**Walking robot kit for schools**

**Who and why**
- For pupils of about ten and up, in electronics classes and clubs. They solder the circuit themselves and then see it make a machine walk.
- A small two-legged robot with head, swinging arms and legs. It is a cheap product.

**What it does**
- Walks forward, then backward, by turns, on smooth indoor floors and tables.
- The pupil sets the two times separately, from 2 to 10 s each, with the body closed.
- Sound and flashing eyes work only while it goes forward.
- Walks at 25 mm/s or more without falling.

**Limits**
- At most 240 mm high, 125 mm wide and 120 mm from front to back, at any point of the step.
- At most 320 g with cells.
- Runs at 4.5 V and draws about 1.2 W walking.

**Must fit**
- Three AA cells, IEC R6, up to 14.5 mm across and 50.5 mm long.
- All circuit parts must suit a beginner's soldering iron.

**Handling and safety**
- Children will hold the legs while it runs and twist the arms. Neither may break anything.
- A foot must survive a brief side pull of 50 N.
- The battery cover opens only with a tool, and its fasteners stay with it.
- A cell put in backwards must make no contact.

**Making it**
- 30,000 a year.
- The maker is a plastic toy moulder. Its tools open straight, in one direction, with no side slides.
- Assembly is by hand with screwdrivers, and no joint may need skilled adjustment.

## Design

**What one step asks of the drive**

At the 320 g limit the robot weighs 3.1 N. On each step the standing leg lifts nearly all of that. Whatever raises the body by a crank of radius r needs 3.1 N × r, so a small crank is cheap to drive. Speed wants the opposite, a long stride.

One motor per leg would need sensors to keep the legs in step. One motor on a crankshaft with two opposed cranks keeps them in step for nothing, and reversing it gives the backward walk.

**A 23 mm stride from a 4 mm crank**

The obvious leg hangs on two equal cranks, so the sole stays level. Its stride is then only twice the throw. A 23 mm stride needs a throw of 11.5 mm and 3.1 × 11.5 = 36 mN m, too much for a small motor at this speed.

I use the leg as a lever. It is one rigid piece, hung on a crank pin 89 mm above the sole. A slot at its top rides on a fixed 3 mm steel pin, 47.5 mm above the crankshaft. With a 4 mm throw the leg rocks 4.8° each way, and the foot moves 4 × (1 + 89/47.5) = 11.5 mm each way. The torque for lifting is 3.14 × 4 = 12.6 mN m.

The price is a sole that tilts during the step. The slot has 10 mm between its end centres for 8 mm of travel, so 1 mm is spare at each end.

**Standing on one foot**

The feet's inner rims are 11.5 mm from the robot's middle. A foot that ended there would leave the weight 11.5 mm outside its support. Leaning the body over instead takes about 6° at each step, and another mechanism.

So each foot has bars at floor level that reach under the body: at toe and heel to 5 mm past the middle, and halfway along to 26 mm past it, into the open side of the other foot. The feet pass because they are 23 mm apart lengthwise when level, and 8 mm apart in height when side by side. The sole rises 1° outward, so the body leans onto the standing foot.

Side play and bending of the bars eat into the 5 mm. I estimate that 3.5 mm remains, and this must be tested on the first mouldings.

**Motor, gears and a child holding the legs**

A size 130 brushed motor is cheap and lies across the chest, between the tops of the legs. Three spur gears of 32 and 10 teeth, a 12-tooth pinion and a 36-tooth crank gear give 3.6 × 3.2 × 3.2 × 2.67 = 98.3 to 1. At 5,200 rpm the crank turns at 53 rpm. The torque is 0.3 mN m × 98.3 × 0.6 = 18 mN m rated and 71 mN m stalled. I expect short peaks of up to 28 mN m as the feet change over. A worm of the same ratio, at about 35% efficiency, would give only 10 mN m, below the 12.6 needed.

All gears are acetal, module 0.5, and the three double ones run loose on 2 mm steel pins. The train climbs in a zigzag, which puts the motor 38 mm above the crankshaft and keeps the case narrow.

A child who forces the legs drives the train backwards. The crank gear is therefore loose on the shaft, and a spring holds its notches on twelve teeth of a keyed nylon dog. It starts to slip at 8.6 N × 4.35 mm × tan(55° + 11°) = 84 mN m, with friction at 0.2, and as the teeth climb 0.6 mm the spring's 3.3 N/mm raises that to about 103. Both are above the stall torque. At 103 mN m a gear tooth carries 103/9 = 11 N, or roughly 30 MPa at its root, which acetal bears. Grease could lower the slip torque, so it is to be tested.

**The pull on a foot**

A 50 N side pull at the sole puts 50 × 89 = 4,450 N mm on the leg at the hip. The post above the hip has 2 mm walls and two ribs, where the rest of the leg has 1.5 mm walls. I estimate 40 to 45 MPa there, about the yield of ABS, which would leave no margin. The room between gear case and torso wall keeps the post from growing much. So both legs are moulded in polycarbonate, which yields at about 60 MPa and leaves 60/45 = 1.3; it costs more, and paint and grease must be kinds that don't crack it.

With the guide pin at the low end of its travel, 43.5 mm above the hip, the same pull draws the crank off its shaft with 50 × 132.5/43.5 = 152 N. A knurled press fit has to hold it. Acetal relaxes with time, so the grip that remains must be worked out, then tested.

**Arms for the price of a peg**

Each leg's top also has a slanted fork. A peg on the shoulder hub rides in it, 4.5 mm from the shoulder axis, and the rise and fall of the leg swings the arm about 27° each way. A springy leaf in the arm sits in one of twelve notches on the hub, and clicks over at about 30 mN m when the arm is forced.

**Cells, circuit and wires**

The three cells stand side by side in a pack on the back. Ribs stop a reversed cell 0.7 mm short of the contact. The lid's two M2 screws have necks, so they hang in the lid when undone, and they run in brass inserts.

The board is 50 × 48 mm, for leaded parts in plated holes. A 555 timer with a transistor bridge needs no programming, and shows the pupil more than a microcontroller would. It must be the CMOS kind, as the plain one is specified only from 4.5 V up. Each time has its own 200 kΩ trimmer with 100 µF: 0.69 × 200 kΩ × 100 µF = about 14 s at full setting. Both trimmers stand on the board's front, where the other parts are only soldered, and a thin driver reaches them through two holes in the torso's front. Through the battery bay's floor they could be set only with the lid and one cell out. They are 4.9 mm high and have about 6 mm there. Their leads are soldered on the board's back, before the other parts go on. A bought module for sound and lamps is fed from the forward side only.

Three unlike plugs can't be swapped. No wire enters a limb, and ties and clips hold the torso's wires off the legs.

**Shells for tools that open straight**

At 30,000 a year, 22 different pieces are injection moulded. Shells, arms and gear case are ABS and the legs polycarbonate, with 1.5 mm walls in the shells and limbs. Cranks and gears are acetal, and the lenses are polystyrene. Without slides, a sideways hole has to lie in a seam or run out to an edge: shoulder bearings, neck and the holes for the ear pegs are all halved between a front and a back shell. Legs and arms are open on their inner side. The battery contacts are stamped, the springs coiled, and the crankshaft is cut from hexagon bar.

**Building and servicing**

The gearbox is built first, on its side: gear pins, crankshaft with the left crank on it, dog, gear, spring, motor, gears and cover. The right crank is pressed on next. A flat on each shaft end lets the cranks go on only opposed, so nobody times the legs. The legs follow, then the torso's back, the soldered board, arms and head. The torso's front closes it with four screws from behind.

Cells need only the lid off. The times are set from the front with everything closed, even while the robot runs. A blade frees the hip caps to reach the hip screws.

**Check against the brief**

- Height: met, 216 mm in mid-stride and up to 4 mm more at the top of a step, against 240 mm.
- Width: met, 112 mm of the 125 mm allowed.
- Front to back: met, 81 + 23 = 104 mm over both feet at full stride; the limit is 120 mm.
- Mass: to be weighed. With alkaline cells of 23 g each I expect about 300 g, and the specification carries that. Some 8 g of it is the price of polycarbonate legs, a seventh heavier than ABS ones.
- Speed: to be tested. Without slip it is 2 × 23 mm × 53/60 = 41 mm/s; I expect about 32.
- Not falling: to be tested. The robot waddles, and this is the least certain point. It has to be tried both ways on smooth floors and tables; if it tips, the toe and heel bars must reach further.
- Power: 4.5 V × 0.25 A = 1.1 W, to be measured.
- Run times: 10 s is not sure. With trimmer and capacitor each 20% low, 14 × 0.8 × 0.8 = 9 s is left, so the capacitor must grow, to 150 µF for instance; the 2 s end is to be tested. Setting them with the body closed is met, through the holes in the torso's front. The two trimmers stand 8 mm apart and are 7 mm long, so they fit one above the other.
- Sound and eyes only forward: planned so, but the board's circuit isn't in the model yet and has to be drawn and tried.
- Soldering by beginners: missed by one part, the sound socket, whose two pins are only 1.25 mm apart. It must give way to a socket and plug with pins at least 2 mm apart that fit neither of the other pairs; their place on the board has to be worked out.
- Held legs and twisted arms: to be tested. Held legs only stall the motor, at about 0.4 A, which doesn't trip the 0.5 A fuse. How hot it gets must be worked out; if too hot, the board needs a cut-off that acts below 0.34 A, the stall current without sound. Forced legs and twisted arms slip.
- 50 N at a foot: to be tested. The polycarbonate post yields at 60/45 = 1.3 times the stress that I estimate; ABS would have no margin. The crank's press fit must also bear its 152 N.
- Battery cover and reversed cell: met. The screws' 2 mm threads can't drop through the lid's 1.7 mm holes. A reversed cell stops 1.9 mm from the wall; the contact's button reaches 0.85 + 0.9 = 1.75 mm at most, to be measured on the first mouldings.
- Tools without slides: met. The leg's mould shuts off under the open sole at only 1°, and the hip cap's at its clips at 2°, so both need hard steel there and watching for flash.
- AA cells: met; 14.5 mm cells stand 14.7 mm apart, and a 50.5 mm one presses its spring from 7.1 to 3.45 mm.
- Assembly: no joint needs adjustment, but screwdrivers alone are not enough. Pinion, cranks and lid inserts need a hand press, the head needs glue, battery springs, board and wires need a soldering iron, the plugs a crimping tool, and the cable ties' tails side cutters. I ask the buyer: may the maker do the pressing, gluing and crimping before packing, so that pupils need only screwdriver, iron and side cutters? The second crank goes on outside the closed gear case, so the gearbox would come built; the ears would be glued to the head's front shell alone, so that the head still opens for soldering.
- Cost: not costed; this must be done before release.

The model that follows still has the sound socket with pins 1.25 mm apart. Its successor must be settled before the model is released, and so must the buyer's answer on press, glue and crimping, because a no would change the parts joined that way.

design.py (build123d, millimetres) builds the pieces and their assembly, and ends with product, the parts list, where each made piece names the folder of its shop programs. Its other words: bodies: what moves as one, the first standing still; joins: how the copies of a body hold; joints: a tree, each at 0 in the pose drawn; flexible: thin and springy; loops: pins that close a linkage; couples: gears, screws, belts and cables; springs: their two ends; cables: drawn only; order: each copy with the way it comes from, and how far; show: about six seconds of the product at work; along: threaded on before the wire is fixed; in_place: wound, tied or threaded where it sits; yearly: how many are made in a year; spec: the ratings, loads, sizes and flows of such a product; drives: what moves each axis; balances: it walks, flies, swims or balances. Part 1 of 3:

FILE: design.py
"""Two-legged walking robot kit: one motor, two opposed cranks, rigid legs on a guide pin, swinging arms."""

from functools import cache
from math import acos, asin, atan2, copysign, cos, degrees, hypot, pi, prod, radians, sin, sqrt, tan

from build123d import *


# ---- All mouldings are drawn along their own z
WALL = 1.5
DRAFT = 1.0
PIN_DRAFT = 0.6  # bosses, ribs and bores
SHUT_DRAFT = 3  # edges of openings, where steel shuts on steel
GROOVE_W, GROOVE_DEEP = 0.6, 0.3  # styling lines
SCREW_D, PILOT_D, CLEAR_D, BOSS_D, WELL_D = 2.3, 1.9, 2.6, 4.6, 5.2  # tapping screws 2.3 and their holes
LONG_SCREW, SHORT_SCREW = 8, 6

# ---- Walking gear
THROW = 4  # crank radius
CRANK_ANGLE = 18  # the right pin stands forward and this far above level
CRANK_X = -3.6  # ahead of the torso's seam
GUIDE_AT = (-2, 47.5)  # guide pin, back and up from the crankshaft
GUIDE_D, GUIDE_L, GUIDE_GRIP = 3, 55, 4.5
SLOT_PLAY = 0.2
LEFT_PITCH = 2.4  # left sole, toe down
HIP_H = 89  # crank pin above the sole
SHOULDER_AT = (3.6, 54)  # back and up from the crankshaft
PEG_R, PEG_D, PEG_LEAN = 4.5, 2.4, 32  # the shoulder crank's peg, and the forward lean of its slot

# ---- Leg: x back from the hip, y up from the sole, z out from the robot's middle. Outlines are corners (x, y, radius)
TOE, HEEL, FOOT_OUT = -40.5, 40.5, 53
LEG_IN, THIGH_IN, POST_IN, PLATE_IN, PLATE_OUT = 11.5, 17.5, 22.2, 24.5, 27.5
LEG_BASE = LEG_IN - 1.5
LEG_RIM = [(-20, LEG_IN), (61, LEG_IN), (71, THIGH_IN), (93, THIGH_IN), (96.5, 20.8), (102, POST_IN), (115, POST_IN), (121, PLATE_IN), (180, PLATE_IN)]  # (y, z) of the open side
FOOT_RIM = [(TOE, -16, 7), (HEEL, -16, 7), (HEEL, 7.4, 6.6), (TOE, 7.4, 6.6)]
FOOT_DOME = [(-38.4, -16, 7), (38.4, -16, 7), (38.4, 6, 9), (28, 16.2, 16), (-3, 22, 70), (-29.5, 17, 20), (-38.4, 7, 9)]
FOOT_SIDE = [(-11, -16, 6), (37.5, -16, 6), (37.5, 5.5, 7), (26.5, 15.5, 12), (2, 19.5, 6), (-11, 4, 6)]
DOME_OUT, SIDE_SLOPE = 46, 23  # the foot's forms meet in creases, not blends
INSTEP_AT, INSTEP_STEPS = (-13.5, 18), [(10.4, 19.5), (9.5, 26.5)]  # (radius, z)
SHIN = [(-13, 9, 3), (16.5, 9, 3), (15, 32, 14), (5, 46, 4), (-21, 46, 3), (-15, 33, 14)]
SHIN_OUT = 34
SHIN_STEP = (-17.6, 44, 3)  # it runs on to the open side
SHIN_SLOTS_Y, SHIN_SLOT_W, SHIN_SLOT_DEEP, SHIN_SLOT_ENDS = (30.5, 34.5, 38.5), 1.4, 0.5, (-12, 7.5)
SHIN_BUTTONS, BUTTON_R = [(-8.5, 34.3), (-5.2, 27.5)], 2.8
SHIN_STRIP = [(1.5, 27, 0.6), (7, 29.5, 0.6), (-1, 43, 0.6), (-6.5, 40.5, 0.6)]
KNEE_PAD = [(-12, 35, 3), (0, 35, 3), (9, 45, 8), (9, 61.6, 8), (-25, 61.6, 9.6), (-25, 46, 10)]
KNEE_PAD_OUT = 23.5
KNEE_AT, KNEE_R, KNEE_OUT, KNEE_CAP_R, KNEE_RING_R = (-9.4, 51.4), 10.4, 40.7, 6.2, 7.3
ANKLE_AT, ANKLE_R, ANKLE_OUT, ANKLE_CAP_R = (10.6, 20.4), 6.8, 45.6, 5.7
ANKLE_SCOOP_R, ANKLE_SCOOP_Z, ANKLE_SCOOP_BLEND = 7.8, 44, 1.5
THIGH = [(-21, 55, 2.5), (5, 55, 2.5), (11, 69, 10), (10, 92.5, 2.5), (-11.8, 92.5, 2.5), (-12.2, 69, 16)]
THIGH_OUT = 29.5
THIGH_RIB = [(-14.5, 53, 2.5), (1.5, 53, 2.5), (8.2, 87, 2.5), (-7.8, 87, 2.5)]
THIGH_RIB_OUT = 34.3
TREAD_FROM, TREAD_STEP, TREADS, TREAD_SIZE = (-4.4, 62.6), (0.44, 2.25), 8, (6.4, 1.7)
HIP_R, HIP_OUT, HIP_SLOPE = 11.2, 35.3, 9
HIP_SEAT_Z, HIP_FLOOR_Z, HIP_WELL_D, HIP_BUSH_D = 33.6, 26, 12.6, 8.2
HIP_CAP_D, HIP_CAP_H = 12, 4.6
CLIP_W, CLIP_T, CLIP_L, CLIP_CATCH, CLIP_BARB, CLIP_DRAFT = 3.5, 0.9, 7.4, 6, 0.5, 2  # the cap's two clips
POST_TOP, POST_OUT, POST_WALL, POST_RIBS_X, POST_RIB = 128.5, 30.1, 2, (-3, 1.7), 1.3
LEG_POST = [(-10.8, 88, 2.5), (10.8, 88, 2.5), (7.6, 103, 20), (6.6, POST_TOP, 2.5), (-10.4, POST_TOP, 2.5), (-9, 103, 20)]  # inside the torso
LEG_PLATE = [(-10.2, 126.4, 0), (6.4, 126.4, 0), (6.4, 144.5, 4), (-0.4, 154.5, 1.5), (-6.8, 152, 0), (-10.2, 141, 8)]
FORK_TOP = 149.8  # the peg's slot is open above its front cheek, so that the arm can go in after the leg
LEG_RIBS_Y, RIB = (53.5, 76), 1.1
INSTEP_RIB = [(-30, 16.6, 0), (-3, 21, 70), (26, 15.9, 0)]
SOLE_CAMBER = 1  # the sole rises outward by more than the leg's side play, so the body leans onto the standing foot
PRONG_TIP, PRONG_W, PRONG_H, PRONG_T = -5, 7, 3.8, 1.1
MID_BAR, MID_BAR_TIP, MID_BAR_H = (-5, 7), -26, 2.6

# ---- Arm: x back and y up from the shoulder axis, z out from the robot's middle
ARM_IN, ARM_SPLAY = 35.5, 5  # the open side at the shoulder, and its slant
ARM_BASE = ARM_IN - 2.5
SHOULDER_RIM = [(1, 12), (-7.5, 8.8), (-11.5, 0), (-8.5, -10), (-1.5, -16), (8, -14.5), (15.5, -7.5), (15, 2), (9.5, 9.2)]
SHOULDER_TOP = (3.5, -2, 54.4)
SLEEVE = [((-6, -9), (11, 0), 50.5), ((0, -17), (20, -10), 51.8), ((4.5, -25.5), (27.5, -21.5), 52.6), ((5.5, -33), (29, -33), 52.6), ((2.8, -43), (24.5, -50), 52.2)]  # (front, back, z of the crest)
FOREARM = [((2.5, -41), (26.5, -47), 52.9), ((-3.2, -46.8), (26, -55.5), 55), ((-8, -53.5), (25, -63.5), 56), ((-9, -58.5), (23, -68.5), 55.9)]
HAND_RIM = [(8, -48), (-3, -54), (-6.5, -63), (-5.5, -72), (-2, -78.5), (7, -78.5), (16, -74.5), (21.5, -66), (20, -54)]
HAND_TOP = (8.5, -62, 54.7)
THUMB_RIM = [(-2, -51), (-7, -56), (-8.4, -62), (-7.2, -69), (-2.5, -69.5), (1.5, -62), (1.5, -54)]
THUMB_TOP = (-3, -61, 48.5)
ELBOW_AT, ELBOW_R = (19.5, -27.5), 6.3
SLEEVE_LINES = [((1.2, -25), (30.5, -20.8)), ((2, -26.5), (31, -22.5)), ((3, -31.5), (33, -30))]
CUFF_LINES = [((9, -59.8), (28, -65.7)), ((9, -62), (27, -67.6))]
FINGER_LINES = [((4, -64), (-0.5, -81)), ((10, -66), (5.5, -81)), ((15.5, -68), (11.5, -80)), ((-4, -67), (19, -75)), ((-6, -71.5), (14, -77.5))]
THUMB_LINES = [((-10, -59.5), (3, -61.5)), ((-10, -64.5), (3, -66))]
HUB_D, HUB_IN, HUB_OUT = 11.6, 27.7, 39  # shoulder crank
HUB_FLANGE_D, HUB_FLANGE_T, HUB_WEB_Z, ARM_BOSS_D, ARM_COLLAR_D, ARM_PLAY = 19, 1.9, 37.3, 4.7, 10.6, 0.1
CLICKS, CLICK_Z, CLICK_R, CLICK_LAND, CLICK_FLANK = 12, 36.3, 5.1, 0.3, 55  # a forced arm clicks over at about 30 N mm
PAWL_W, PAWL_IN, PAWL_NOTCH = 8, 5.85, 5  # the arm's leaf, and the notch that it lies in, counted from the peg

# ---- Torso: x to the right, y up from its underside, z back from the seam
TORSO_ABOVE_CRANK = 7.3
TORSO_H, BELT_Y, SIDE_DRAFT = 67, 8, 5.5
# Rows: y, half width at the seam, slope of the skin, then (depth at the corner, depth in the middle, corner radius) in front and behind
BELT_ROWS = [(0, 33.4, 0, (19.4, 26.6, 4), (16.2, 16.5, 4)), (BELT_Y, 33.5, 0, (20.3, 28.1, 4), (16.2, 16.5, 4))]
TORSO_ROWS = [
    (BELT_Y, 33.8, 0, (20.6, 28.4, 4), (16.5, 16.8, 4)),
    (20, 34, 0, (20.7, 28.4, 4), (16.5, 16.8, 4)),
    (32, 33.8, 0, (20.7, 28.4, 4.5), (16.5, 16.8, 4)),
    (41, 33.4, 0, (20.7, 28.4, 5.5), (16.5, 16.8, 4)),
    (48, 33, 8, (20, 27.4, 7), (16.5, 16.8, 4)),
    (54.5, 32.4, 18, (18.3, 24.6, 8), (16.5, 16.8, 4)),
    (60, 31.7, 30, (15.4, 20.4, 8), (16.5, 16.8, 4)),
    (63.8, 30.3, 48, (12.6, 16.2, 7), (16.3, 16.6, 4)),
    (66, 28, 68, (10.2, 12.6, 5.5), (15.6, 15.9, 4)),
    (TORSO_H, 24.5, 85, (8, 9, 4), (14.2, 14.5, 4)),
]
PELVIS_ROWS = [
    (-27, 10, -85, (4.4, 4.6, 2), (4.4, 4.6, 2)),
    (-26, 12.2, -62, (8.6, 9, 3), (8.6, 9, 3)),
    (-23, 13.7, -40, (13.4, 14.2, 3.2), (12.6, 12.9, 3.2)),
    (-18, 14.3, -20, (17.6, 18.7, 3.2), (15.2, 15.5, 3.2)),
    (-11, 14.4, -6, (20.2, 21.4, 3.2), (15.9, 16.2, 3.2)),
    (-4, 14.4, 0, (21.3, 22.6, 3.2), (15.9, 16.2, 3.2)),
    (1, 14.4, 0, (21.6, 22.9, 3.2), (15.9, 16.2, 3.2)),
]
PELVIS_SIDE_DRAFT = 1.5
PELVIS_PLATE_W, PELVIS_PLATES, PELVIS_PLATE_H = 21.4, [(-3, -11.2), (-11.9, -19.2), (-19.9, -25.5)], 0.5
ARCH_IN = 14.9
ARCHES = {-1: [(0, 10.4, 0), (13, 8.6, 13), (20.5, -3, 0)], 1: [(0, 10.4, 0), (7.5, 7, 10), (14, -3, 0)]}  # (depth, y, radius) of the openings for the hips
FLANK_LINES = {-1: [(0, 14.5, 0), (9, 14.5, 25), (21, 8.4, 0)], 1: [(0, 14.5, 0), (6, 14.5, 15), (17, 8.4, 0)]}  # the belt's line arches over the hips
FLANK_LINE_DEEP = 0.2
CHEST_LIP, CHEST_LIP_H = [(-25, 39.6, 2.5), (25, 39.6, 2.5), (31, 45.4, 0), (31, 46.6, 0), (-31, 46.6, 0), (-31, 45.4, 0)], 0.4
CHEST_WINDOW = [(-24.8, 41.2, 2.5), (24.8, 41.2, 2.5), (32.8, 46.2, 3), (37, 67.5, 10), (33, 73.5, 4), (-33, 73.5, 4), (-37, 67.5, 10), (-32.8, 46.2, 3)]
CHEST_LEVEL, CHEST_APEX = -24, (0, 44, 15)
CHEST_CREST_Y, CHEST_PROUD, CHEST_GAP = 45.5, 1.2, 0.4
CHEST_SCREWS, CHEST_SEAT_Z = [(-13.5, 55.5), (13.5, 55.5)], -13.5
CHEST_OPEN_Y, CHEST_BACK_Z = 50.2, -8.2  # the panel's seat has a floor above this height only
TORSO_SCREWS = [(-18.5, 61.7), (18.5, 61.7), (-6.5, -22.2), (6.5, -22.2)]
SPIGOT_H = 1.2  # the front bosses enter sockets in the back
BEARING_IN = 29.8  # inner face of the shoulder bearings
HUB_WAY_L, HUB_WAY_ANGLE = 5.8, 117  # the arms slide into the back along the legs' forks; a tongue of the front shuts that way
NECK_W, NECK_DEEP, NECK_FLANGE = 16, 5.5, 1.8

# ---- Back pack with the bay for three AA cells (IEC R6, 14.5 x 50.5 at most)
PACK = [(-28, 0.6, 5), (28, 0.6, 5), (28, 66.2, 7), (-28, 66.2, 7)]
BAY_FLOOR_Z, PACK_RIM_Z, LID_TOP_Z, LID_EDGE = 16.9, 28, 33.6, 4
CELL_D, CELL_L, CELL_PITCH, CELL_Z = 14.3, 50.3, 14.7, 24.4
BAY_LOW, CRADLES_Y = 2.25, (14, 41)
CONTACT_T, CONTACT_H, CONTACT_R, CONTACT_SLOT, CONTACT_PLAY, BARB = 0.3, 10.9, 0.6, 0.7, 0.2, (4, 6, 6.5)
BUTTON_D, BUTTON_H = 3.2, 0.9  # pressed into the contact: it meets a cell's plus pip, or centres a spring
CELL_WIRE, CELL_SPRING_D, CELL_COILS, CELL_FREE, CELL_FITTED = 0.5, 6.5, 2, 7.1, 3.65  # 4.9 N, and 3.4 N on the shortest cell
TAG_W, TAG_L, TAG_HOLE = 2.4, 5.5, 1.1
HOLDER_WEB, HOLDER_W, HOLDER_H, HOLDER_FACE = 1.2, 4, 11, 1.9  # the holders stop a reversed cell 0.7 short of the button
SIGN_L, SIGN_W, SIGN_FROM_END = 4, 0.8, 6  # polarity signs in the floor
LID_SCREWS, LID_BOSS_D, INSERT_D, INSERT_L = [(-25, 33.4), (25, 33.4)], 5.6, 3, 4  # captive M2 screws in brass inserts
LID_SCREW_D, LID_SCREW_L, LID_THREAD_L, LID_NECK_D, LID_HOLE_D, LID_HEAD_D = 2, 6, 2.6, 1.4, 1.7, 4
LID_SEAT_Z, LID_WEB, LID_PEG_H = 31.2, 1.2, 1.6
SWITCH_Y, SWITCH_EARS, SWITCH_SEAT_Z, SWITCH_TRAVEL = 61.8, 15, 27.5, 3
SWITCH_BODY, SWITCH_PLATE, SWITCH_LEVER = (10, 5.4, 5), (19.5, 5.4, 0.5), (3, 3, 7.5)

# ---- Main board, 50 x 48 with a tab
BOARD_W, BOARD_H, BOARD_T, TAB_W, TAB_L, TAB_NECK, TAB_TIP_W = 50, 48, 1.2, 11, 10, 3, 2
BOARD_Y, BOARD_Z = 26.2, -19.9  # its middle and its solder side in the torso
BOARD_HOLES, TAB_HOLE_AT, TAB_HOLE_D = [(-15, 20.8), (15, 20.8)], (0, -29), 3.2
BOARD_POST_D, BOARD_WELL_D = 5.6, 3.8  # two hollow posts carry it on the back
TRIMMERS, TRIMMER_SIZE, TRIMMER_HOLE_D = [(0, 26.5), (0, 34.5)], (6.6, 7, 4.9), 3.6  # on its solder side: a driver reaches them through the torso's front
# Three unlike sockets at the top edge, so that no plug fits another's: x, pitch, width, length, height, pins from the mouth
SOCKETS = {"Motor": (-6.3, 2, 5.9, 6, 4.8, 6.25), "Sound": (0, 1.25, 4.25, 4.2, 3.5, 4.45), "Supply": (7, 2.5, 7.5, 6, 4.2, 6.7)}
SOCKET_WALL, PLUG_PROUD, PLUG_GRIP = 0.5, 1.8, 0.02
WIRE_D, TIE_Z, TIE_W, TIE_T, TIE_HEAD = 1, -2, 2.5, 1, (5, 4.7, 3.6)
CLIP_H, BACK_CLIPS_X, BACK_CLIPS_Y, MOTOR_CLIP_Y = 2, 13.8, (19, 38), (4.6, 8.4)  # slots that the wires are pressed into

# ---- Head: x to the right, y up from its middle, z back from the seam
HEAD_R, JAW_R, HEAD_UNDER, NECK_GAP = 26.3, 50, 23.2, 0.3
FACE = [(-19.5, -22.4, 2.2), (0, -15.2, 42), (19.5, -22.4, 2.2), (17.2, -3, 70), (23.3, 21.5, 3), (-23.3, 21.5, 3), (-17.2, -3, 70)]
FACE_LEVEL, FACE_APEX, FACE_GAP = -18, (0, 0, 12), 0.5
CROWN_X, CROWN_END_Y = 17.8, 3  # two lines run from the face over the head
EYE_X, EYE_Y, EYE_D, EYE_PROUD, EYE_DOME_D, EYE_DOME_H = 10, 0.6, 13, 0.6, 8.6, 1
EYE_SEAT_Z, LENS_WALL, LENS_SKIRT_D, LAMP_D, LAMP_LEADS = -17.3, 1.2, 14.2, 3, 2.54
FACE_SCREWS, FACE_SEAT_Z = [(0, 12.5), (0, -12.5)], -13.6
HEAD_SCREWS = [(-19.6, -9.5), (19.6, -9.5)]
EAR_Y, EAR_SEAT, EAR_D, EAR_T, EAR_RIM_H, EAR_DOME_D, EAR_H, EAR_TAB = -5.5, 26.3, 10, 1.1, 0.3, 6, 3.9, (7.6, 4)
EAR_PEG, EAR_PEG_L = 2.2, 2.4  # square peg: half its diagonal and its length
SPEAKER_D, SPEAKER_H, SPEAKER_RIM, SPEAKER_RIM_H = 28, 5, 2, 0.6
SPEAKER_TRAY, SPEAKER_FLOOR, SPEAKER_CUP, SPEAKER_VENT = 2.6, 22, 13.5, 2.2
SPEAKER_Y, SPEAKER_Z, GRILLE_D, GRILLE_PITCH = -2, 17.5, 2.2, 4
MODULE_SIZE, MODULE_SCREW, MODULE_Z = (18, 12, 1), (0, 17), 10
LAMP_LOOP_R = 6.5  # slack in the lamps' leads, so that the halves can lie open, crown to crown, for soldering

# ---- Gear case: x back and y up from the crankshaft, z to the left
MODULE, CRANK_TEETH, WHEEL_TEETH, PINION_TEETH, MOTOR_TEETH, SHIFT, BACKLASH, PRESSURE = 0.5, 36, 32, 10, 12, 0.3, 0.1, 20
TRAIN_ANGLES = (48.5, 118, 62, 96)  # from each shaft to the next, up from the crankshaft
WHEEL_W, PINION_W, GEAR_HUB_D, GEAR_HUB_L, GEAR_STEP, GEAR_PLAY = 2, 4, 3.8, 3.3, 3, 0.2
FIRST_GEAR_Z = -1.3  # where the lowest compound gear's wheel meets its pinion
AXLE_D, AXLE_L, AXLE_BORE = 2, 16, 2.1
CRANK_GEAR_Z, CRANK_GEAR_W, CRANK_GEAR_BORE = FIRST_GEAR_Z + 1, 2.6, 3.6
DOG_D, DOG_T, DOG_HUB_D, DOG_GAP = 11, 1.7, 6.6, 0.1  # overload clutch: forced legs start to slip at 84 N mm and click over at about 103
DOG_TEETH, DOG_TEETH_IN, DOG_TOOTH_H, DOG_LAND, DOG_FLANK = 12, 3.4, 0.7, 0.4, 55
CLUTCH_WIRE, CLUTCH_SPRING_D, CLUTCH_COILS, CLUTCH_FREE = 0.6, 5.2, 4, 8.3  # 8.6 N as fitted
GATE_ROOM, GATE_POCKET_D, DOG_POCKET_D = 0.5, 3.3, 6  # room for a gate's scar, and its pockets under a gear's hub and in the dog
SHAFT_AF, SHAFT_L, KNURL_D, KNURL_L, KNURL_CHAMFER, KNURL_FLAT, PRESS_FIT, SLIP_FIT = 3, 31.6, 2.8, 4.8, 0.3, 1, 0.08, 0.06
JOURNAL_D, JOURNAL_IN, CRANK_END, CRANK_IN, CRANK_T, CRANK_D, CRANK_PIN_D, RUN_FIT = 6, 6.5, 6, 14.9, 2.4, 14, 5, 0.2
WASHER_D, END_PLAY = 6, 0.3
CASE = [(-11.3, -13, 11), (14.6, -9.3, 3.4), (17.8, 1, 8), (18.1, 30, 8), (18.1, 51.6, 3.4), (-5.8, 51.6, 3.8), (-7.8, 33, 10), (-7.8, 10.5, 4), (-11.3, 5.5, 8)]
CASE_WALL, CASE_SEAM_Z, CASE_OUT_Z, COVER_OUT_Z = 1.3, -5, 8, -11.3
CASE_SCREWS = [(12.1, -6.2), (-4.4, 30.8), (14.7, 48.2)]
CASE_BOSS_OUT, CASE_BOSS_D, GUIDE_BOSS_D = 14.7, 8.6, 5.8
MOTOR_RIDGE_X, MOTOR_RIDGE_W = 4.4, 0.4
LUG_X, LUG_T, LUG_Y, LUG_H, LUG_SCREW_Z = 10, 2, 17, 8, 17
MOTOR_D, MOTOR_FLATS, MOTOR_BODY, MOTOR_CAP, MOTOR_TABS, MOTOR_SHAFT_D, MOTOR_SHAFT_L, MOTOR_BOSS_D, MOTOR_BOSS_H = 20.1, 15.1, 25, 5, 3, 2, 9, 6.1, 1.6  # size 130
MOTOR_TAB_X, MOTOR_PINION_AT, MOTOR_PINION_W = 6.6, 1.9, 4.5

# ---- Worked out
UP, DOWN = (Align.CENTER, Align.CENTER, Align.MIN), (Align.CENTER, Align.CENTER, Align.MAX)


def polar(length, angle, start=(0, 0)):
    return start[0] + length * cos(radians(angle)), start[1] + length * sin(radians(angle))


def turned(point, angle):
    return polar(hypot(*point), degrees(atan2(point[1], point[0])) + angle)


def less(a, b):
    return a[0] - b[0], a[1] - b[1]


def heading(a, b):
    return degrees(atan2(b[1] - a[1], b[0] - a[0]))


def hip_at(side):
    """The crank pin of the left (1) or right (-1) leg, from the crankshaft."""
    return polar(side * THROW, -CRANK_ANGLE)


GUIDE_SLOT_ANGLE = heading(hip_at(1), GUIDE_AT) - LEFT_PITCH
GUIDE_SLOT_AT = polar(hypot(*GUIDE_AT), GUIDE_SLOT_ANGLE, (0, HIP_H))
MID_PITCH = heading((0, 0), GUIDE_AT) - GUIDE_SLOT_ANGLE
PEG_SLOT_AT = less(turned(polar(PEG_R - 0.4, 90 + PEG_LEAN, SHOULDER_AT), -MID_PITCH), (0, -HIP_H))
PEG_SLOT_ANGLE = 90 + PEG_LEAN - MID_PITCH


def leg_pitch(side):
    return heading(hip_at(side), GUIDE_AT) - GUIDE_SLOT_ANGLE


def peg_angle(side):
    """Where the leg's slanted slot holds the shoulder crank's peg."""
    along = PEG_SLOT_ANGLE + leg_pitch(side)
    slot = less(turned(less(PEG_SLOT_AT, (0, HIP_H)), leg_pitch(side)), less(SHOULDER_AT, hip_at(side)))
    return along + degrees(asin(turned(slot, -along)[1] / PEG_R))


CRANK_Z = -hip_at(1)[1] - turned((TOE, -HIP_H), LEFT_PITCH)[1]
TORSO_Z = CRANK_Z + TORSO_ABOVE_CRANK
HEAD_Z = TORSO_Z + TORSO_H + NECK_GAP + HEAD_UNDER
SHOULDER_Y = SHOULDER_AT[1] - TORSO_ABOVE_CRANK
STAGES = [(CRANK_TEETH, PINION_TEETH), (WHEEL_TEETH, PINION_TEETH), (WHEEL_TEETH, PINION_TEETH), (WHEEL_TEETH, MOTOR_TEETH)]
SHAFTS, GEAR_ANGLES = [(0, 0)], [-CRANK_ANGLE]
for (wheel, pinion), angle in zip(STAGES, TRAIN_ANGLES):
    SHAFTS.append(polar(MODULE * (wheel + pinion) / 2, angle, SHAFTS[-1]))
    GEAR_ANGLES.append(angle + 180 + (180 - (GEAR_ANGLES[-1] - angle) * wheel) % 360 / pinion)
AXLES, MOTOR_AT = SHAFTS[1:4], SHAFTS[4]
GEARS_Z = [FIRST_GEAR_Z - k * GEAR_STEP for k in range(3)]
HUB_ENDS = [z - WHEEL_W - GEAR_HUB_L - GEAR_PLAY for z in GEARS_Z]
RATIO = prod(wheel / pinion for wheel, pinion in STAGES)
DOG_Z, CLUTCH_FITTED = CRANK_GEAR_Z + CRANK_GEAR_W + DOG_GAP, CRANK_GEAR_Z + CRANK_END
SWITCH_SCREWS = [(way * SWITCH_EARS / 2, SWITCH_Y) for way in (-1, 1)]
BAY_HIGH = BAY_LOW + 2 * CONTACT_T + CELL_FITTED + CELL_L + BUTTON_H


# ---- Features that many pieces share
def slope(angle):
    return tan(radians(angle))


def rounded_path(corners, inset=0, closed=True):
    """Lines and arcs through corners (x, y, radius), moved to their left by inset."""
    points, runs = [Vector(c[0], c[1]) for c in corners], []
    for k, point in enumerate(points):
        a, b = (point - points[k - 1]).normalized(), (points[(k + 1) % len(points)] - point).normalized()
        if not closed and k in (0, len(points) - 1):
            a = b = a if k else b
        turn = atan2(a.cross(b).Z, a.dot(b))
        point = point + Vector(-a.Y - b.Y, a.X + b.X) * (inset / (1 + a.dot(b)))
        if corners[k][2]:
            r = max(corners[k][2] - inset * copysign(1, turn), 0.6)
            cut = r * tan(abs(turn) / 2)
            runs.append([point - a * cut, point + (b - a).normalized() * r * (1 / cos(turn / 2) - 1), point + b * cut])
        else:
            runs.append([point])
    with BuildLine() as path:
        for k, run in enumerate(runs):
            if len(run) == 3:
                ThreePointArc(*run)
            if closed or k < len(runs) - 1:
                Line(run[-1], runs[(k + 1) % len(runs)][0])
    return path.wire()


def outline(corners, inset=0):
    return Face(rounded_path(corners, inset))


def frame(x0, x1, y0, y1, r=0):
    (x0, x1), (y0, y1) = sorted((x0, x1)), sorted((y0, y1))
    return [(x0, y0, r), (x1, y0, r), (x1, y1, r), (x0, y1, r)]


def ring_of(at, r, count, angle=0):
    return [(*polar(r, angle + k * 360 / count, at), 0) for k in range(count)]


def drafted(face, z0, z1, draft):
    """The face at z0, drawn to z1; it narrows on the way, or widens if the draft is negative."""
    with BuildPart() as block:
        extrude(face.moved(Pos(0, 0, z0)), abs(z1 - z0), dir=(0, 0, z1 - z0))
        if draft:
            sides = [f for f in block.faces() if abs(f.normal_at().Z) < 0.5]
            add(block.solid().draft(sides, Plane((0, 0, z0), z_dir=(0, 0, z1 - z0)), draft), mode=Mode.REPLACE)
    return block.solid()


def pad(corners, z0, z1, edge=0, inset=0, draft=DRAFT, tilt=0, tilt_y=0):
    """A drafted block from an outline at z0 to a top at z1 with a rounded edge. inset gives the room inside it; tilt lowers the top beyond tilt_y."""
    way = copysign(1, z1 - z0)
    face = Face(Wire.make_circle(corners[2] - inset)).moved(Pos(corners[0], corners[1])) if isinstance(corners, tuple) else outline(corners, inset)
    top = Plane((0, tilt_y, z1 - way * inset / cos(radians(tilt))), z_dir=(0, sin(radians(tilt)), way * cos(radians(tilt))))
    with BuildPart() as block:
        add(drafted(face, z0, z1 + way * (12 if tilt else -inset), draft))
        if tilt:
            split(bisect_by=top, keep=Keep.BOTTOM)
        if edge - inset > 0.2:
            fillet(block.faces().filter_by(top).sort_by(Axis(top.origin, top.z_dir))[-1].edges(), edge - inset)
    return block.solid()


def pin(at, d, z0, z1, draft=PIN_DRAFT):
    """A round boss or hole, d across at z0; it narrows toward z1, or widens if the draft is negative."""
    plane, length = Plane((at[0], at[1], z0), z_dir=(0, 0, z1 - z0)), abs(z1 - z0)
    return Solid.make_cone(d / 2, d / 2 - length * slope(draft), length, plane) if draft else Solid.make_cylinder(d / 2, length, plane)


def block(x0, x1, y0, y1, z0, z1):
    return Solid.make_box(abs(x1 - x0), abs(y1 - y0), abs(z1 - z0), Plane((min(x0, x1), min(y0, y1), min(z0, z1))))


def lead_in(at, d, z, way, size=0.3):
    """The chamfer at the mouth z of a hole that runs toward way."""
    return pin(at, d + 2 * size + 0.2, z - 0.1 * way, z + (size + 0.1) * way, 45)


def stroke(a, b, width):
    along = heading(a, b)
    return [(*polar(width / 2, along + turn, end), 0) for end, turn in ((a, -90), (b, -90), (b, 90), (a, 90))]


def slot(at, angle, length, width):
    with BuildSketch() as shape:
        with Locations(at):
            SlotCenterToCenter(length, width, rotation=angle)
    return shape.face()


def bore(at, d, z0, z1, size=0.3):
    """A drafted hole, d across at its chamfered mouth z0."""
    way = copysign(1, z1 - z0)
    return pin(at, d, z0 - 0.1 * way, z1).fuse(lead_in(at, d, z0, way, size)).solid()


def pilots(places, z0, z1):
    """The holes that tapping screws cut their threads in, open at z0."""
    return [bore(at, PILOT_D, z0, z1, 0.25) for at in places]


def funnel(corners, level, apex, z0, z1, inset):
    """A window from z0 to z1 through an outline at that level. Its sides aim at the apex, so that they meet a curved skin nearly square."""
    sections = []
    for z in (z0, z1):
        k = (apex[2] - z) / (apex[2] - level)
        scaled = [(apex[0] + (x - apex[0]) * k, apex[1] + (y - apex[1]) * k, r * k) for x, y, r in corners]
        sections.append(rounded_path(scaled, inset).moved(Pos(0, 0, z)))
    return Solid.make_loft(sections, True)


def within(shape, *bounds):
    with BuildPart() as part:
        add(shape)
        for bound in bounds:
            add(bound, mode=Mode.INTERSECT)
    return part.part


def without(shape, *cuts):
    with BuildPart() as part:
        add(shape)
        for cut in cuts:
            add(cut, mode=Mode.SUBTRACT)
    return part.part


def half_space(side):
    return block(-90, 90, -110, 110, 0, side * 90)


# ---- Legs
def foot_form(inset):
    base = LEG_BASE - inset
    with BuildPart() as form:
        add([pad(FOOT_RIM, base, FOOT_OUT, 5.8, inset), pad(FOOT_DOME, base, DOME_OUT, 4, inset, draft=3), pad(FOOT_SIDE, base, FOOT_OUT + 0.2, 4.2, inset, tilt=SIDE_SLOPE)])
        add(pin(ANKLE_AT, 2 * (ANKLE_SCOOP_R + inset), ANKLE_SCOOP_Z - inset, FOOT_OUT + 5, -8), mode=Mode.SUBTRACT)
        if not inset:
            fillet(form.edges(Select.NEW).filter_by_position(Axis.Z, ANKLE_SCOOP_Z + 0.1, FOOT_OUT), ANKLE_SCOOP_BLEND)
        add(under_sole(2 * inset), mode=Mode.SUBTRACT)
    return form.part


@cache
def leg_form(inset):
    """The leg as a solid; with an inset, the room inside it."""
    base = LEG_BASE - inset
    with BuildPart() as form:
        add([pad((*ANKLE_AT, ANKLE_R), base, ANKLE_OUT, 0.7, inset), *[pad((*INSTEP_AT, r), base, out, 1, inset) for r, out in INSTEP_STEPS]])
        add([pad(SHIN, base, SHIN_OUT, 2, inset), pad(KNEE_PAD, base, KNEE_PAD_OUT, 1.2, inset), pad((*KNEE_AT, KNEE_R), base, KNEE_OUT, 3, inset)])
        add([pad(THIGH, base, THIGH_OUT, 1.4, inset), pad(THIGH_RIB, base, THIGH_RIB_OUT, 1.7, inset)])
        add([pad((0, HIP_H, HIP_R), base, HIP_OUT, 0.7, inset, tilt=HIP_SLOPE, tilt_y=HIP_H), pad(LEG_POST, base, POST_OUT, 1.4, inset * POST_WALL / WALL)])
        add(foot_form(inset))
    return form.part


def sole_at(z):
    return (z - PRONG_TIP) * slope(SOLE_CAMBER)


def under_sole(lower=0):
    """All below the sole. Its camber is also its draft."""
    with BuildPart() as under:
        with BuildSketch(Plane.YZ.offset(-90)):
            Polygon(*[(sole_at(z) - lower, z) for z in (-60, 90)], (-60, 90), (-60, -60), align=None)
        extrude(amount=180)
    return under.part


def inboard_of_leg():
    """All beyond the leg's open side."""
    with BuildPart() as beyond:
        with BuildSketch(Plane.YZ.offset(-90)):
            Polygon((LEG_RIM[-1][0], -60), *LEG_RIM[::-1], (LEG_RIM[0][0], -60), align=None)
        extrude(amount=180)
    return beyond.part


def sole_bar(x0, x1, high, tip):
    """A bar at floor level, from its tip to the foot's outer wall; the sizes are the tip's."""
    sections = []
    for z in (tip, FOOT_OUT):
        wider, higher = (z - tip) * slope(PIN_DRAFT), (z - tip) * slope(DRAFT)
        sections.append(rounded_path(frame(min(x0, x1) - wider, max(x0, x1) + wider, sole_at(z) - 1, sole_at(z) + high + higher)).moved(Pos(0, 0, z)))
    return Solid.make_loft(sections, True)


def crossed_cap(at, r, z):
    """A mock screw head with two crossed slots."""
    with BuildPart() as cap:
        add(pad((*at, r), z - 0.2, z + 0.9, 0.4, draft=5))
        with Locations((*at, z + 0.9)):
            for angle in (0, 90):
                Box(3 * r, GROOVE_W, 2 * GROOVE_DEEP, rotation=(0, 0, angle), mode=Mode.SUBTRACT)
    return cap.part


def prongs():
    """The bars at toe, middle and heel. They reach under the body, so that one foot carries it."""
    with BuildPart() as bars:
        add(sole_bar(*MID_BAR, PRONG_T, MID_BAR_TIP))
        add([sole_bar(x, x + RIB, MID_BAR_H, MID_BAR_TIP) for x in (MID_BAR[0] + 2, MID_BAR[1] - 2 - RIB)])
        for edge, way in ((TOE + 0.3, 1), (HEEL - 0.3, -1)):
            add(sole_bar(edge, edge + way * PRONG_W, PRONG_T, PRONG_TIP))
            add(without(sole_bar(edge, edge + way * RIB, PRONG_H, PRONG_TIP), block(-50, 50, -5, 9, LEG_IN, 60)))
        add([under_sole(), without(block(-50, 50, -5, 9, LEG_IN, 60), foot_form(WALL / 2))], mode=Mode.SUBTRACT)
    return bars.part


def leg_ornament():
    """Mock screw heads, buttons, strips and steps."""
    treads = [(TREAD_FROM[0] + k * TREAD_STEP[0], TREAD_FROM[1] + k * TREAD_STEP[1]) for k in range(TREADS)]
    across = heading((0, 0), TREAD_STEP) - 90
    mid_wall = [pad(corners, LEG_BASE, out, edge, WALL / 2) for corners, out, edge in ((SHIN, SHIN_OUT, 2), (KNEE_PAD, KNEE_PAD_OUT, 1.2), ((*KNEE_AT, KNEE_R), KNEE_OUT, 3))]
    return [
        pad((*KNEE_AT, KNEE_RING_R), KNEE_OUT - 0.3, KNEE_OUT + 0.4, draft=5),
        crossed_cap(KNEE_AT, KNEE_CAP_R, KNEE_OUT + 0.3),
        crossed_cap(ANKLE_AT, ANKLE_CAP_R, ANKLE_OUT),
        *[pad((*at, BUTTON_R), SHIN_OUT - 0.2, SHIN_OUT + 1, 0.4, draft=5) for at in SHIN_BUTTONS],
        pad(SHIN_STRIP, SHIN_OUT - 0.2, SHIN_OUT + 0.8, draft=5),
        *[pad(stroke(polar(-TREAD_SIZE[0] / 2, across, at), polar(TREAD_SIZE[0] / 2, across, at), TREAD_SIZE[1]), THIGH_RIB_OUT - 0.2, THIGH_RIB_OUT + 0.7, draft=10) for at in treads],
        without(pad(SHIN_STEP, LEG_IN, SHIN_OUT - 2, 0.8), mid_wall),
    ]


def shin_slots():
    """Mock vents round the shin's front and rear corners."""
    floor = pad(SHIN, LEG_BASE, SHIN_OUT, 2, SHIN_SLOT_DEEP)
    spans = [(TOE / 2, SHIN_SLOT_ENDS[0]), (SHIN_SLOT_ENDS[1], HEEL / 2)]
    return [without(pad(frame(*span, y - SHIN_SLOT_W / 2, y + SHIN_SLOT_W / 2), KNEE_PAD_OUT + 0.5, SHIN_OUT + 1, draft=-PIN_DRAFT), floor) for y in SHIN_SLOTS_Y for span in spans]


def leg_plate():
    """The top of the leg, with a slot for the guide pin and a fork for the shoulder peg."""
    with BuildPart() as plate:
        add(pad(LEG_PLATE, PLATE_IN, PLATE_OUT, draft=3))
        fork = polar(THROW, PEG_SLOT_ANGLE, PEG_SLOT_AT)
        for at, angle, length, d in ((GUIDE_SLOT_AT, GUIDE_SLOT_ANGLE, 2 * THROW + 2, GUIDE_D), (fork, PEG_SLOT_ANGLE, 4 * THROW, PEG_D)):
            add(drafted(slot(at, angle, length, d + SLOT_PLAY), PLATE_IN, PLATE_OUT, -PIN_DRAFT), mode=Mode.SUBTRACT)
        add(pad([(-15, FORK_TOP - 2.6, 0), *frame(-15, fork[0], FORK_TOP, FORK_TOP + 9)[1:]], PLATE_IN, PLATE_OUT, draft=-PIN_DRAFT), mode=Mode.SUBTRACT)
    return plate.part


@cache
def make_left_leg():
    hip = (0, HIP_H)
    with BuildPart() as room:
        add(leg_form(WALL))
        ribs = [frame(-30, 20, y - RIB / 2, y + RIB / 2) for y in LEG_RIBS_Y] + [[*[(x, y - RIB, r) for x, y, r in INSTEP_RIB], *INSTEP_RIB[::-1]]]
        add([pad(rib, LEG_BASE - 2, ANKLE_OUT + 1, draft=-PIN_DRAFT) for rib in ribs], mode=Mode.SUBTRACT)
        add([pad(frame(x - POST_RIB / 2, x + POST_RIB / 2, HIP_H + 1, POST_TOP), THIGH_IN - 1, HIP_OUT, draft=-PIN_DRAFT) for x in POST_RIBS_X], mode=Mode.SUBTRACT)
        add([pin(hip, HIP_BUSH_D, THIGH_IN, HIP_FLOOR_Z, -PIN_DRAFT), hip_well(WALL)], mode=Mode.SUBTRACT)
    with BuildPart() as leg:
        add(without(leg_form(0), inboard_of_leg()))
        add(room.part, mode=Mode.SUBTRACT)
        add([prongs(), leg_plate(), *leg_ornament()])
        seats = [pad(frame(-RIB / 2, RIB / 2, HIP_H + way * 4.4, HIP_H + way * HIP_WELL_D), HIP_SEAT_Z, HIP_FLOOR_Z - 1, draft=-PIN_DRAFT) for way in (-1, 1)]
        add([*shin_slots(), without(hip_well(), seats), *clip_windows(), bore(hip, CRANK_PIN_D + RUN_FIT, THIGH_IN, HIP_FLOOR_Z + 1)], mode=Mode.SUBTRACT)
    return leg.part


def hip_well(inset=0):
    return pin((0, HIP_H), HIP_WELL_D + 2 * inset, HIP_FLOOR_Z - inset, HIP_OUT + 5, -PIN_DRAFT)


def clip_windows():
    """Where the hip cap's barbs catch, at the foot of the well."""
    r, half = HIP_WELL_D / 2, CLIP_W / 2 + 0.1
    return [pad(frame(way * (r - 0.5), way * (r + WALL + 0.2), HIP_H - half, HIP_H + half), HIP_SEAT_Z - CLIP_CATCH + 0.1, HIP_FLOOR_Z - WALL - 0.2, draft=-SHUT_DRAFT) for way in (-1, 1)]


def make_right_leg():
    with BuildPart() as leg:
        add(mirror_image(make_left_leg()))
    return leg.part


def mirror_image(shape):
    with BuildPart() as image:
        add(shape)
        mirror(about=Plane.XY, mode=Mode.REPLACE)
    return image.part


def dome_profile(r, high, z=0):
    """A dome of radius r standing on z, as a solid."""
    with BuildPart() as dome:
        with BuildSketch(Plane.XZ):
            with BuildLine():
                RadiusArc((0, z + high), (r, z), (r * r + high * high) / (2 * high))
                Polyline((r, z), (0, z), (0, z + high))
            make_face()
        revolve(axis=Axis.Z)
    return dome.solid()


def make_hip_cap():
    """A crossed dome on two clips. A blade pushed in beside the dome frees a clip, to reach the hip screw."""
    rim, r = 1.2, HIP_CAP_D / 2
    neck = r + CLIP_CATCH * slope(CLIP_DRAFT)
    with BuildPart() as cap:
        with BuildSketch(Plane.XZ):
            Polygon((r, 0), (r - CLIP_T, 0), (neck - CLIP_T, -CLIP_L), (neck - 0.1, -CLIP_L), (neck + CLIP_BARB, -CLIP_CATCH - 0.3), (neck + CLIP_BARB, -CLIP_CATCH), (neck, -CLIP_CATCH), align=None)
        revolve(axis=Axis.Z)
        add(pad(frame(-2 * r, 2 * r, -CLIP_W / 2, CLIP_W / 2), 0, -CLIP_L, draft=PIN_DRAFT), mode=Mode.INTERSECT)
        add(pin((0, 0), HIP_CAP_D, 0, rim, 5))
        add(dome_profile(r - rim * slope(5), HIP_CAP_H - rim, rim))
        cross = [pad(stroke(polar(-r, angle), polar(r, angle), GROOVE_W), rim + 0.3, HIP_CAP_H + 1, draft=-PIN_DRAFT) for angle in (45, 135)]
        add(without(cross, dome_profile(r - rim * slope(5), HIP_CAP_H - rim, rim - GROOVE_DEEP)), mode=Mode.SUBTRACT)
        add(dome_profile(r - CLIP_T - 0.4, HIP_CAP_H - WALL), mode=Mode.SUBTRACT)
    return cap.part


# ---- Arms
def mound(rim, top, inset):
    """A dome over a smooth rim, lofted through ever smaller copies of it up to its crown."""
    middle, high, base = Vector(top[0], top[1]), top[2] - inset - ARM_BASE, ARM_BASE
    points = [Vector(*p) for p in rim]
    points = [p + (points[(k + 1) % len(rim)] - points[k - 1]).normalized().rotate(Axis.Z, 90) * inset for k, p in enumerate(points)]
    sections = []
    for size, rise in ((1, 0), (0.98, 0.25), (0.93, 0.5), (0.82, 0.72), (0.63, 0.88), (0.38, 0.97), (0.12, 1)):
        spots = [middle + (p - middle) * size + Vector(0, 0, base + rise * high) for p in points]
        sections.append(Wire([Edge.make_spline(spots, periodic=True, parameters=list(range(len(rim) + 1)))]))
    return Solid.make_loft(sections)


def vault(stations, inset, ends=0):
    """A half tube lofted through arches (front foot, back foot, z of the crest); ends shortens it."""
    sections = []
    for k, (front, back, crest) in enumerate(stations):
        across = (Vector(*back) - Vector(*front)).normalized()
        along = across.rotate(Axis.Z, -90) * (ends * ((k == 0) - (k == len(stations) - 1)))
        a, b = Vector(*front, ARM_BASE) + across * inset + along, Vector(*back, ARM_BASE) - across * inset + along
        poles = [a + (b - a) * s + Vector(0, 0, h * (crest - inset - ARM_BASE)) for s, h in ((0, 0), (0.02, 0.72), (0.04, 1.24), (0.96, 1.24), (0.98, 0.72), (1, 0))]
        sections.append(Wire([Edge.make_bezier(*poles), Edge.make_line(b, a)]))
    return Solid.make_loft(sections)


def cuff(inset):
    """The forearm, with drafted steps at both ends."""
    with BuildPart() as part:
        add(vault(FOREARM, inset, -2))
        for (front, back, _), way in ((FOREARM[0], -1), (FOREARM[-1], 1)):
            out = Vector(*polar(way, heading(front, back) - 90))
            split(bisect_by=Plane(Vector(*front, ARM_IN) - out * inset, z_dir=out + Vector(0, 0, slope(2))), keep=Keep.BOTTOM)
    return part.part

def lines_on(body, lines):
    """Styling grooves, down to the body given."""
    return [without(pad(stroke(a, b, GROOVE_W), ARM_BASE + 0.5, ARM_BASE + 30, draft=-PIN_DRAFT), body) for a, b in lines]


def arm_form(inset):
    with BuildPart() as form:
        add(mound(SHOULDER_RIM, SHOULDER_TOP, inset))
        add(vault(SLEEVE, inset))
        add(cuff(inset))
        add(mound(HAND_RIM, HAND_TOP, inset))
        add(mound(THUMB_RIM, THUMB_TOP, inset))
    return form.part


ARM_RIM = Plane((0, 0, ARM_IN), z_dir=(0, sin(radians(ARM_SPLAY)), cos(radians(ARM_SPLAY))))


def click_flank(r, more=0):
    """A point on the flank of the detent's ridge, or of its notch."""
    return r, CLICK_LAND / 2 + more + (r - CLICK_R) / slope(CLICK_FLANK), 0


def shoulder_fittings():
    """In the arm: the boss that it turns on, a collar that bears on the hub's end, and the leaf whose ridge lies in the hub's notch.."""
    top = SHOULDER_TOP[2] + 1
    half = [click_flank(CLICK_R), click_flank(PAWL_IN), (PAWL_IN, PAWL_W / 2, 0), (PAWL_IN + RIB, PAWL_W / 2, 0)]
    with BuildPart() as fittings:
        add(pin((0, 0), ARM_COLLAR_D, HUB_OUT, top, -PIN_DRAFT))
        add([pin((0, 0), ARM_COLLAR_D - 2 * RIB, HUB_OUT, top), pad(frame(2.5, 9, -9, 9), HUB_OUT, top)], mode=Mode.SUBTRACT)
        add(pin((0, 0), ARM_BOSS_D, HUB_WEB_Z - ARM_PLAY, top, -PIN_DRAFT))
        add(pad([*[(x, -y, r) for x, y, r in half], *half[::-1]], CLICK_Z, top, draft=-PIN_DRAFT))
    return fittings.part.rotate(Axis.Z, peg_angle(1) - PAWL_NOTCH * 360 / CLICKS)


@cache
def make_left_arm():
    crown = SHOULDER_TOP[2] - WALL
    with BuildPart() as arm:
        add(mound(SHOULDER_RIM, SHOULDER_TOP, 0))
        add(without(vault(SLEEVE, 0), *lines_on(vault(SLEEVE, GROOVE_DEEP, -1), SLEEVE_LINES)))
        add(within(vault(SLEEVE, -0.4), pin(ELBOW_AT, 2 * ELBOW_R, ARM_IN + 8, ARM_IN + 30)))
        add(without(cuff(0), *lines_on(vault(FOREARM, GROOVE_DEEP, -3), CUFF_LINES)))
        add(without(mound(HAND_RIM, HAND_TOP, 0), *lines_on(mound(HAND_RIM, HAND_TOP, GROOVE_DEEP), FINGER_LINES)))
        add(without(mound(THUMB_RIM, THUMB_TOP, 0), *lines_on(mound(THUMB_RIM, THUMB_TOP, GROOVE_DEEP), THUMB_LINES)))
        split(bisect_by=ARM_RIM)
        add(without(arm_form(WALL), shoulder_fittings()), mode=Mode.SUBTRACT)
        add(pilots([(0, 0)], HUB_WEB_Z - ARM_PLAY, crown - 1), mode=Mode.SUBTRACT)
    return arm.part


def make_right_arm():
    with BuildPart() as arm:
        add(mirror_image(make_left_arm()))
    return arm.part


def make_shoulder_crank():
    """Turns in the torso's seam; its peg, on +x, rides in the leg's slanted slot. Its flange also shuts the guide pin in."""
    centre = (0, 0)
    half = [click_flank(CLICK_R - 0.1, 0.1), click_flank(PAWL_IN + 0.1, 0.1)]
    with BuildPart() as crank:
        add(pin(centre, HUB_FLANGE_D, HUB_IN, HUB_IN + HUB_FLANGE_T, 2))
        add(pin(centre, HUB_D, HUB_IN + HUB_FLANGE_T, HUB_OUT))
        add(pin((PEG_R, 0), PEG_D, HUB_IN, PLATE_IN - 0.6, 0))
        chamfer(crank.edges().group_by(Axis.Z)[0], 0.3)
        add([pin(centre, WASHER_D + 0.5, HUB_IN, HUB_WEB_Z), bore(centre, ARM_BOSS_D + RUN_FIT, HUB_OUT, HUB_WEB_Z - 1)], mode=Mode.SUBTRACT)
        with PolarLocations(0, CLICKS):
            add(pad([*[(x, -y, r) for x, y, r in half], *half[::-1]], CLICK_Z - 0.3, HUB_OUT, draft=-PIN_DRAFT), mode=Mode.SUBTRACT)
    return crank.part


# ---- Torso. side is -1 for the front half and 1 for the back
def evened(rows, count=16):
    """Rows of numbers at even steps, on curves through the given ones that never overshoot."""
    steps = [hypot(b[0] - a[0], max(abs(v - u) for u, v in zip(a[1:4], b[1:4]))) for a, b in zip(rows, rows[1:])]
    rates = [[(v - u) / h for u, v in zip(a, b)] for a, b, h in zip(rows, rows[1:], steps)]
    slopes = [rates[0], *([2 * p * q / (p + q) if p * q > 0 else 0 for p, q in zip(a, b)] for a, b in zip(rates, rates[1:])), rates[-1]]
    out = []
    for i in range(count):
        s, k = i * sum(steps) / (count - 1), 0
        while k < len(steps) - 1 and s > steps[k]:
            s, k = s - steps[k], k + 1
        t, h = s / steps[k], steps[k]
        out.append([(1 + 2 * t) * (1 - t) ** 2 * a + t * (1 - t) ** 2 * h * p + t * t * (3 - 2 * t) * b + t * t * (t - 1) * h * q for a, b, p, q in zip(rows[k], rows[k + 1], slopes[k], slopes[k + 1])])
    return out


def trunk(rows, side, inset, side_draft=SIDE_DRAFT):
    """Half a body lofted upward through bowed sections; they tilt, so that top and underside have draft."""
    taper, sizes, sections = slope(side_draft if side < 0 else min(side_draft, 2)), [], []
    for y, half, lean, front, back in rows:
        (corner, middle, r), inward = front if side < 0 else back, inset * cos(radians(lean))
        tilt = slope(DRAFT) * (lean / 80 - (y == 0))
        sizes.append((y - inset * sin(radians(lean)), half - inward, corner - inward, middle - inward, max(r - inward / 2, 1), tilt))
    for y, half, corner, middle, r, tilt in evened(sizes) if len(rows) > 2 else sizes:
        x, run = half - corner * taper, min(1.3 * r, 0.7 * corner)
        flank = [(half - z * taper, z) for z in (-3, (corner - run - 3) / 2, corner - run, corner)]
        bowed = [(u, middle - (middle - corner) * ((u / x) ** 2 - 0.05)) for u in (x - 1.3 * r, (x - 1.3 * r) / 2.5)]
        poles = [(u, y - tilt * z, side * z) for u, z in [*flank, *bowed, *[(-u, z) for u, z in (flank + bowed)[::-1]]]]
        sections.append(Wire([Edge.make_bspline(poles, [0] * 3 + list(range(10)) + [9] * 3, 3), Edge.make_line(poles[-1], poles[0])]))
    return Solid.make_loft(sections, len(rows) == 2)


@cache
def torso_form(side, inset):
    with BuildPart() as form:
        add(trunk(TORSO_ROWS, side, inset))
        add(trunk(BELT_ROWS, side, inset))
        if inset:
            split(bisect_by=Plane((0, inset, 0), z_dir=(0, 1, -side * slope(DRAFT))))
        add(trunk([*PELVIS_ROWS[:-1], (PELVIS_ROWS[-1][0] + inset, *PELVIS_ROWS[-1][1:])], side, inset, PELVIS_SIDE_DRAFT))
    return form.part


def hip_openings(side):
    """The arches and the floor openings that the legs come through."""
    with BuildPart() as openings:
        with BuildSketch(Plane.YZ.offset(-40)):
            add(outline([(y, side * z, r) for z, y, r in [(-2, ARCHES[side][0][1] + 0.3, 0), *ARCHES[side][1:], (-2, -4.3, 0)]]))
        extrude(amount=80, dir=(1, 0, 0))
        add(pad(frame(-ARCH_IN, ARCH_IN, -9, 15), 0, side * 30, draft=-SHUT_DRAFT), mode=Mode.SUBTRACT)
        add(block(-ARCH_IN, ARCH_IN, -9, 15, 0, -side * 3), mode=Mode.SUBTRACT)
        add(pad(frame(-38, 38, -9, 15), -side * 3, side * 30, draft=SHUT_DRAFT), mode=Mode.INTERSECT)
    return openings.part


def flank_lines(side):
    path = [(y, side * z, r) for z, y, r in FLANK_LINES[side]]
    upper, lower = [rounded_path(path, way * GROOVE_W / 2, False) for way in (-1, 1)]
    with BuildPart() as lines:
        for way in (-1, 1):
            with BuildSketch(Plane.YZ.offset(way * 28)):
                add(Face(Wire([*upper.edges(), Edge.make_line(upper @ 1, lower @ 1), *lower.edges(), Edge.make_line(lower @ 0, upper @ 0)])))
            extrude(amount=10, dir=(way, 0, 0))
        add(trunk(TORSO_ROWS, side, FLANK_LINE_DEEP), mode=Mode.SUBTRACT)
    return lines.part


def along_x(y, z, d, x0, x1):
    return Solid.make_cylinder(d / 2, abs(x1 - x0), Plane((min(x0, x1), y, z), z_dir=(1, 0, 0)))


def hub_way(inset):
    """The back's halves of the shoulder bearings, with the slanted ways that the hubs come in by."""
    with BuildPart() as way:
        with BuildSketch(Plane.YZ):
            add(slot(polar(HUB_WAY_L / 2, 90 - HUB_WAY_ANGLE, (SHOULDER_Y, 0)), 90 - HUB_WAY_ANGLE, HUB_WAY_L, HUB_D + RUN_FIT - 2 * inset))
        extrude(amount=40, both=True)
        add(block(3 - BEARING_IN, BEARING_IN - 3, 0, TORSO_H, -20, 20), mode=Mode.SUBTRACT)
    return way.part


def seam_notches(side):
    """What both halves leave open at the seam: neck, shoulder bearings and the gear case's bosses."""
    y, r = -TORSO_ABOVE_CRANK, CASE_BOSS_D / 2 + 0.1
    notches = [pad(frame(-NECK_W / 2 - 0.15, NECK_W / 2 + 0.15, TORSO_H - 2.8, TORSO_H + 1), 0, side * (NECK_DEEP + 0.1), draft=SHUT_DRAFT), along_x(y, CRANK_X, 2 * r, -18, 18)]
    if side > 0:
        return [*notches, *hub_way(0).solids()]
    return [*notches, along_x(SHOULDER_Y, 0, HUB_D + RUN_FIT, -40, 40), pad(frame(-18, 18, y - r, y + r), CRANK_X, 0.5, draft=-SHUT_DRAFT)]


def shoulder_pads(side):
    """Thrust faces for the shoulder cranks' flanges, with a lead-in at the seam."""
    pads = [pad(frame(way * BEARING_IN, way * 36, SHOULDER_Y - 8.5, SHOULDER_Y + 11), 0, side * 22, draft=-PIN_DRAFT) for way in (-1, 1)]
    return without(Compound(pads), pad(frame(-BEARING_IN - 0.6, BEARING_IN + 0.6, SHOULDER_Y - 20, SHOULDER_Y + 20), 0, side * 1.5, draft=30))


def hub_tongues():
    """On the front: they shut the hubs' ways, and bear on the hubs from above."""
    with BuildPart() as tongues:
        add(within(hub_way(0.1), torso_form(1, 0), pad(frame(-40, 40, SHOULDER_Y + (HUB_D + RUN_FIT) / 2, TORSO_H), 0, 2.4)))
        add(pad(frame(-BEARING_IN - 0.6, BEARING_IN + 0.6, 0, TORSO_H), 0, 3, draft=-SHUT_DRAFT), mode=Mode.SUBTRACT)
    return tongues.part


def chest_window(inset):
    return funnel(CHEST_WINDOW, CHEST_LEVEL, CHEST_APEX, CHEST_BACK_Z, -31, inset)


def upper_chest():
    return pad(frame(-50, 50, CHEST_OPEN_Y, 90), 0, -35, draft=SHUT_DRAFT)


def chest_opening():
    return without(chest_window(-CHEST_GAP), upper_chest())


def chest_recess(inset):
    """The seat of the chest panel, with the wells for its bosses; a larger one for an inset."""
    with BuildPart() as recess:
        add(without(within(chest_window(-CHEST_GAP - inset), upper_chest()), trunk(TORSO_ROWS, -1, WALL - 0.1 + inset)))
        add([pin(at, WELL_D + 2 * inset, CHEST_SEAT_Z + inset, -29, -PIN_DRAFT) for at in CHEST_SCREWS])
    return recess.part


def board_at(at):
    return at[0], BOARD_Y + at[1]


@cache
def make_torso_front():
    mid_wall = torso_form(-1, WALL / 2)
    with BuildPart() as inside:
        add(shoulder_pads(-1))
        add([pin(at, BOSS_D, SPIGOT_H, -30, -PIN_DRAFT) for at in TORSO_SCREWS])
        add(pin(board_at(TAB_HOLE_AT), TAB_HOLE_D + 2, BOARD_Z, -30, -DRAFT))
        add(pin(board_at(TAB_HOLE_AT), TAB_HOLE_D - 0.3, BOARD_Z, BOARD_Z + 3, 12))
        add(mid_wall, mode=Mode.INTERSECT)
    with BuildPart() as shell:
        add(torso_form(-1, 0))
        plates = [pad(frame(-PELVIS_PLATE_W / 2, PELVIS_PLATE_W / 2, *ys), -5, -30, draft=PIN_DRAFT) for ys in PELVIS_PLATES]
        add(within(trunk(PELVIS_ROWS, -1, -PELVIS_PLATE_H, PELVIS_SIDE_DRAFT), plates))
        add(within(trunk(TORSO_ROWS, -1, -CHEST_LIP_H), pad(CHEST_LIP, -12, -32)))
        add(flank_lines(-1), mode=Mode.SUBTRACT)
        add(without(torso_form(-1, WALL), chest_recess(WALL)), mode=Mode.SUBTRACT)
        add(half_space(1), mode=Mode.SUBTRACT)
        add([inside.part, hub_tongues()])
        add(chest_recess(0), mode=Mode.SUBTRACT)
        add([chest_opening(), hip_openings(-1), *seam_notches(-1)], mode=Mode.SUBTRACT)
        add([*[pin(at, CLEAR_D, CHEST_SEAT_Z - 1, CHEST_SEAT_Z + 3, 0) for at in CHEST_SCREWS], *pilots(TORSO_SCREWS, SPIGOT_H, -11.5)], mode=Mode.SUBTRACT)
        add([pin(at, TRIMMER_HOLE_D, BOARD_Z, -30, 0) for at in TRIMMERS], mode=Mode.SUBTRACT)
    return shell.part
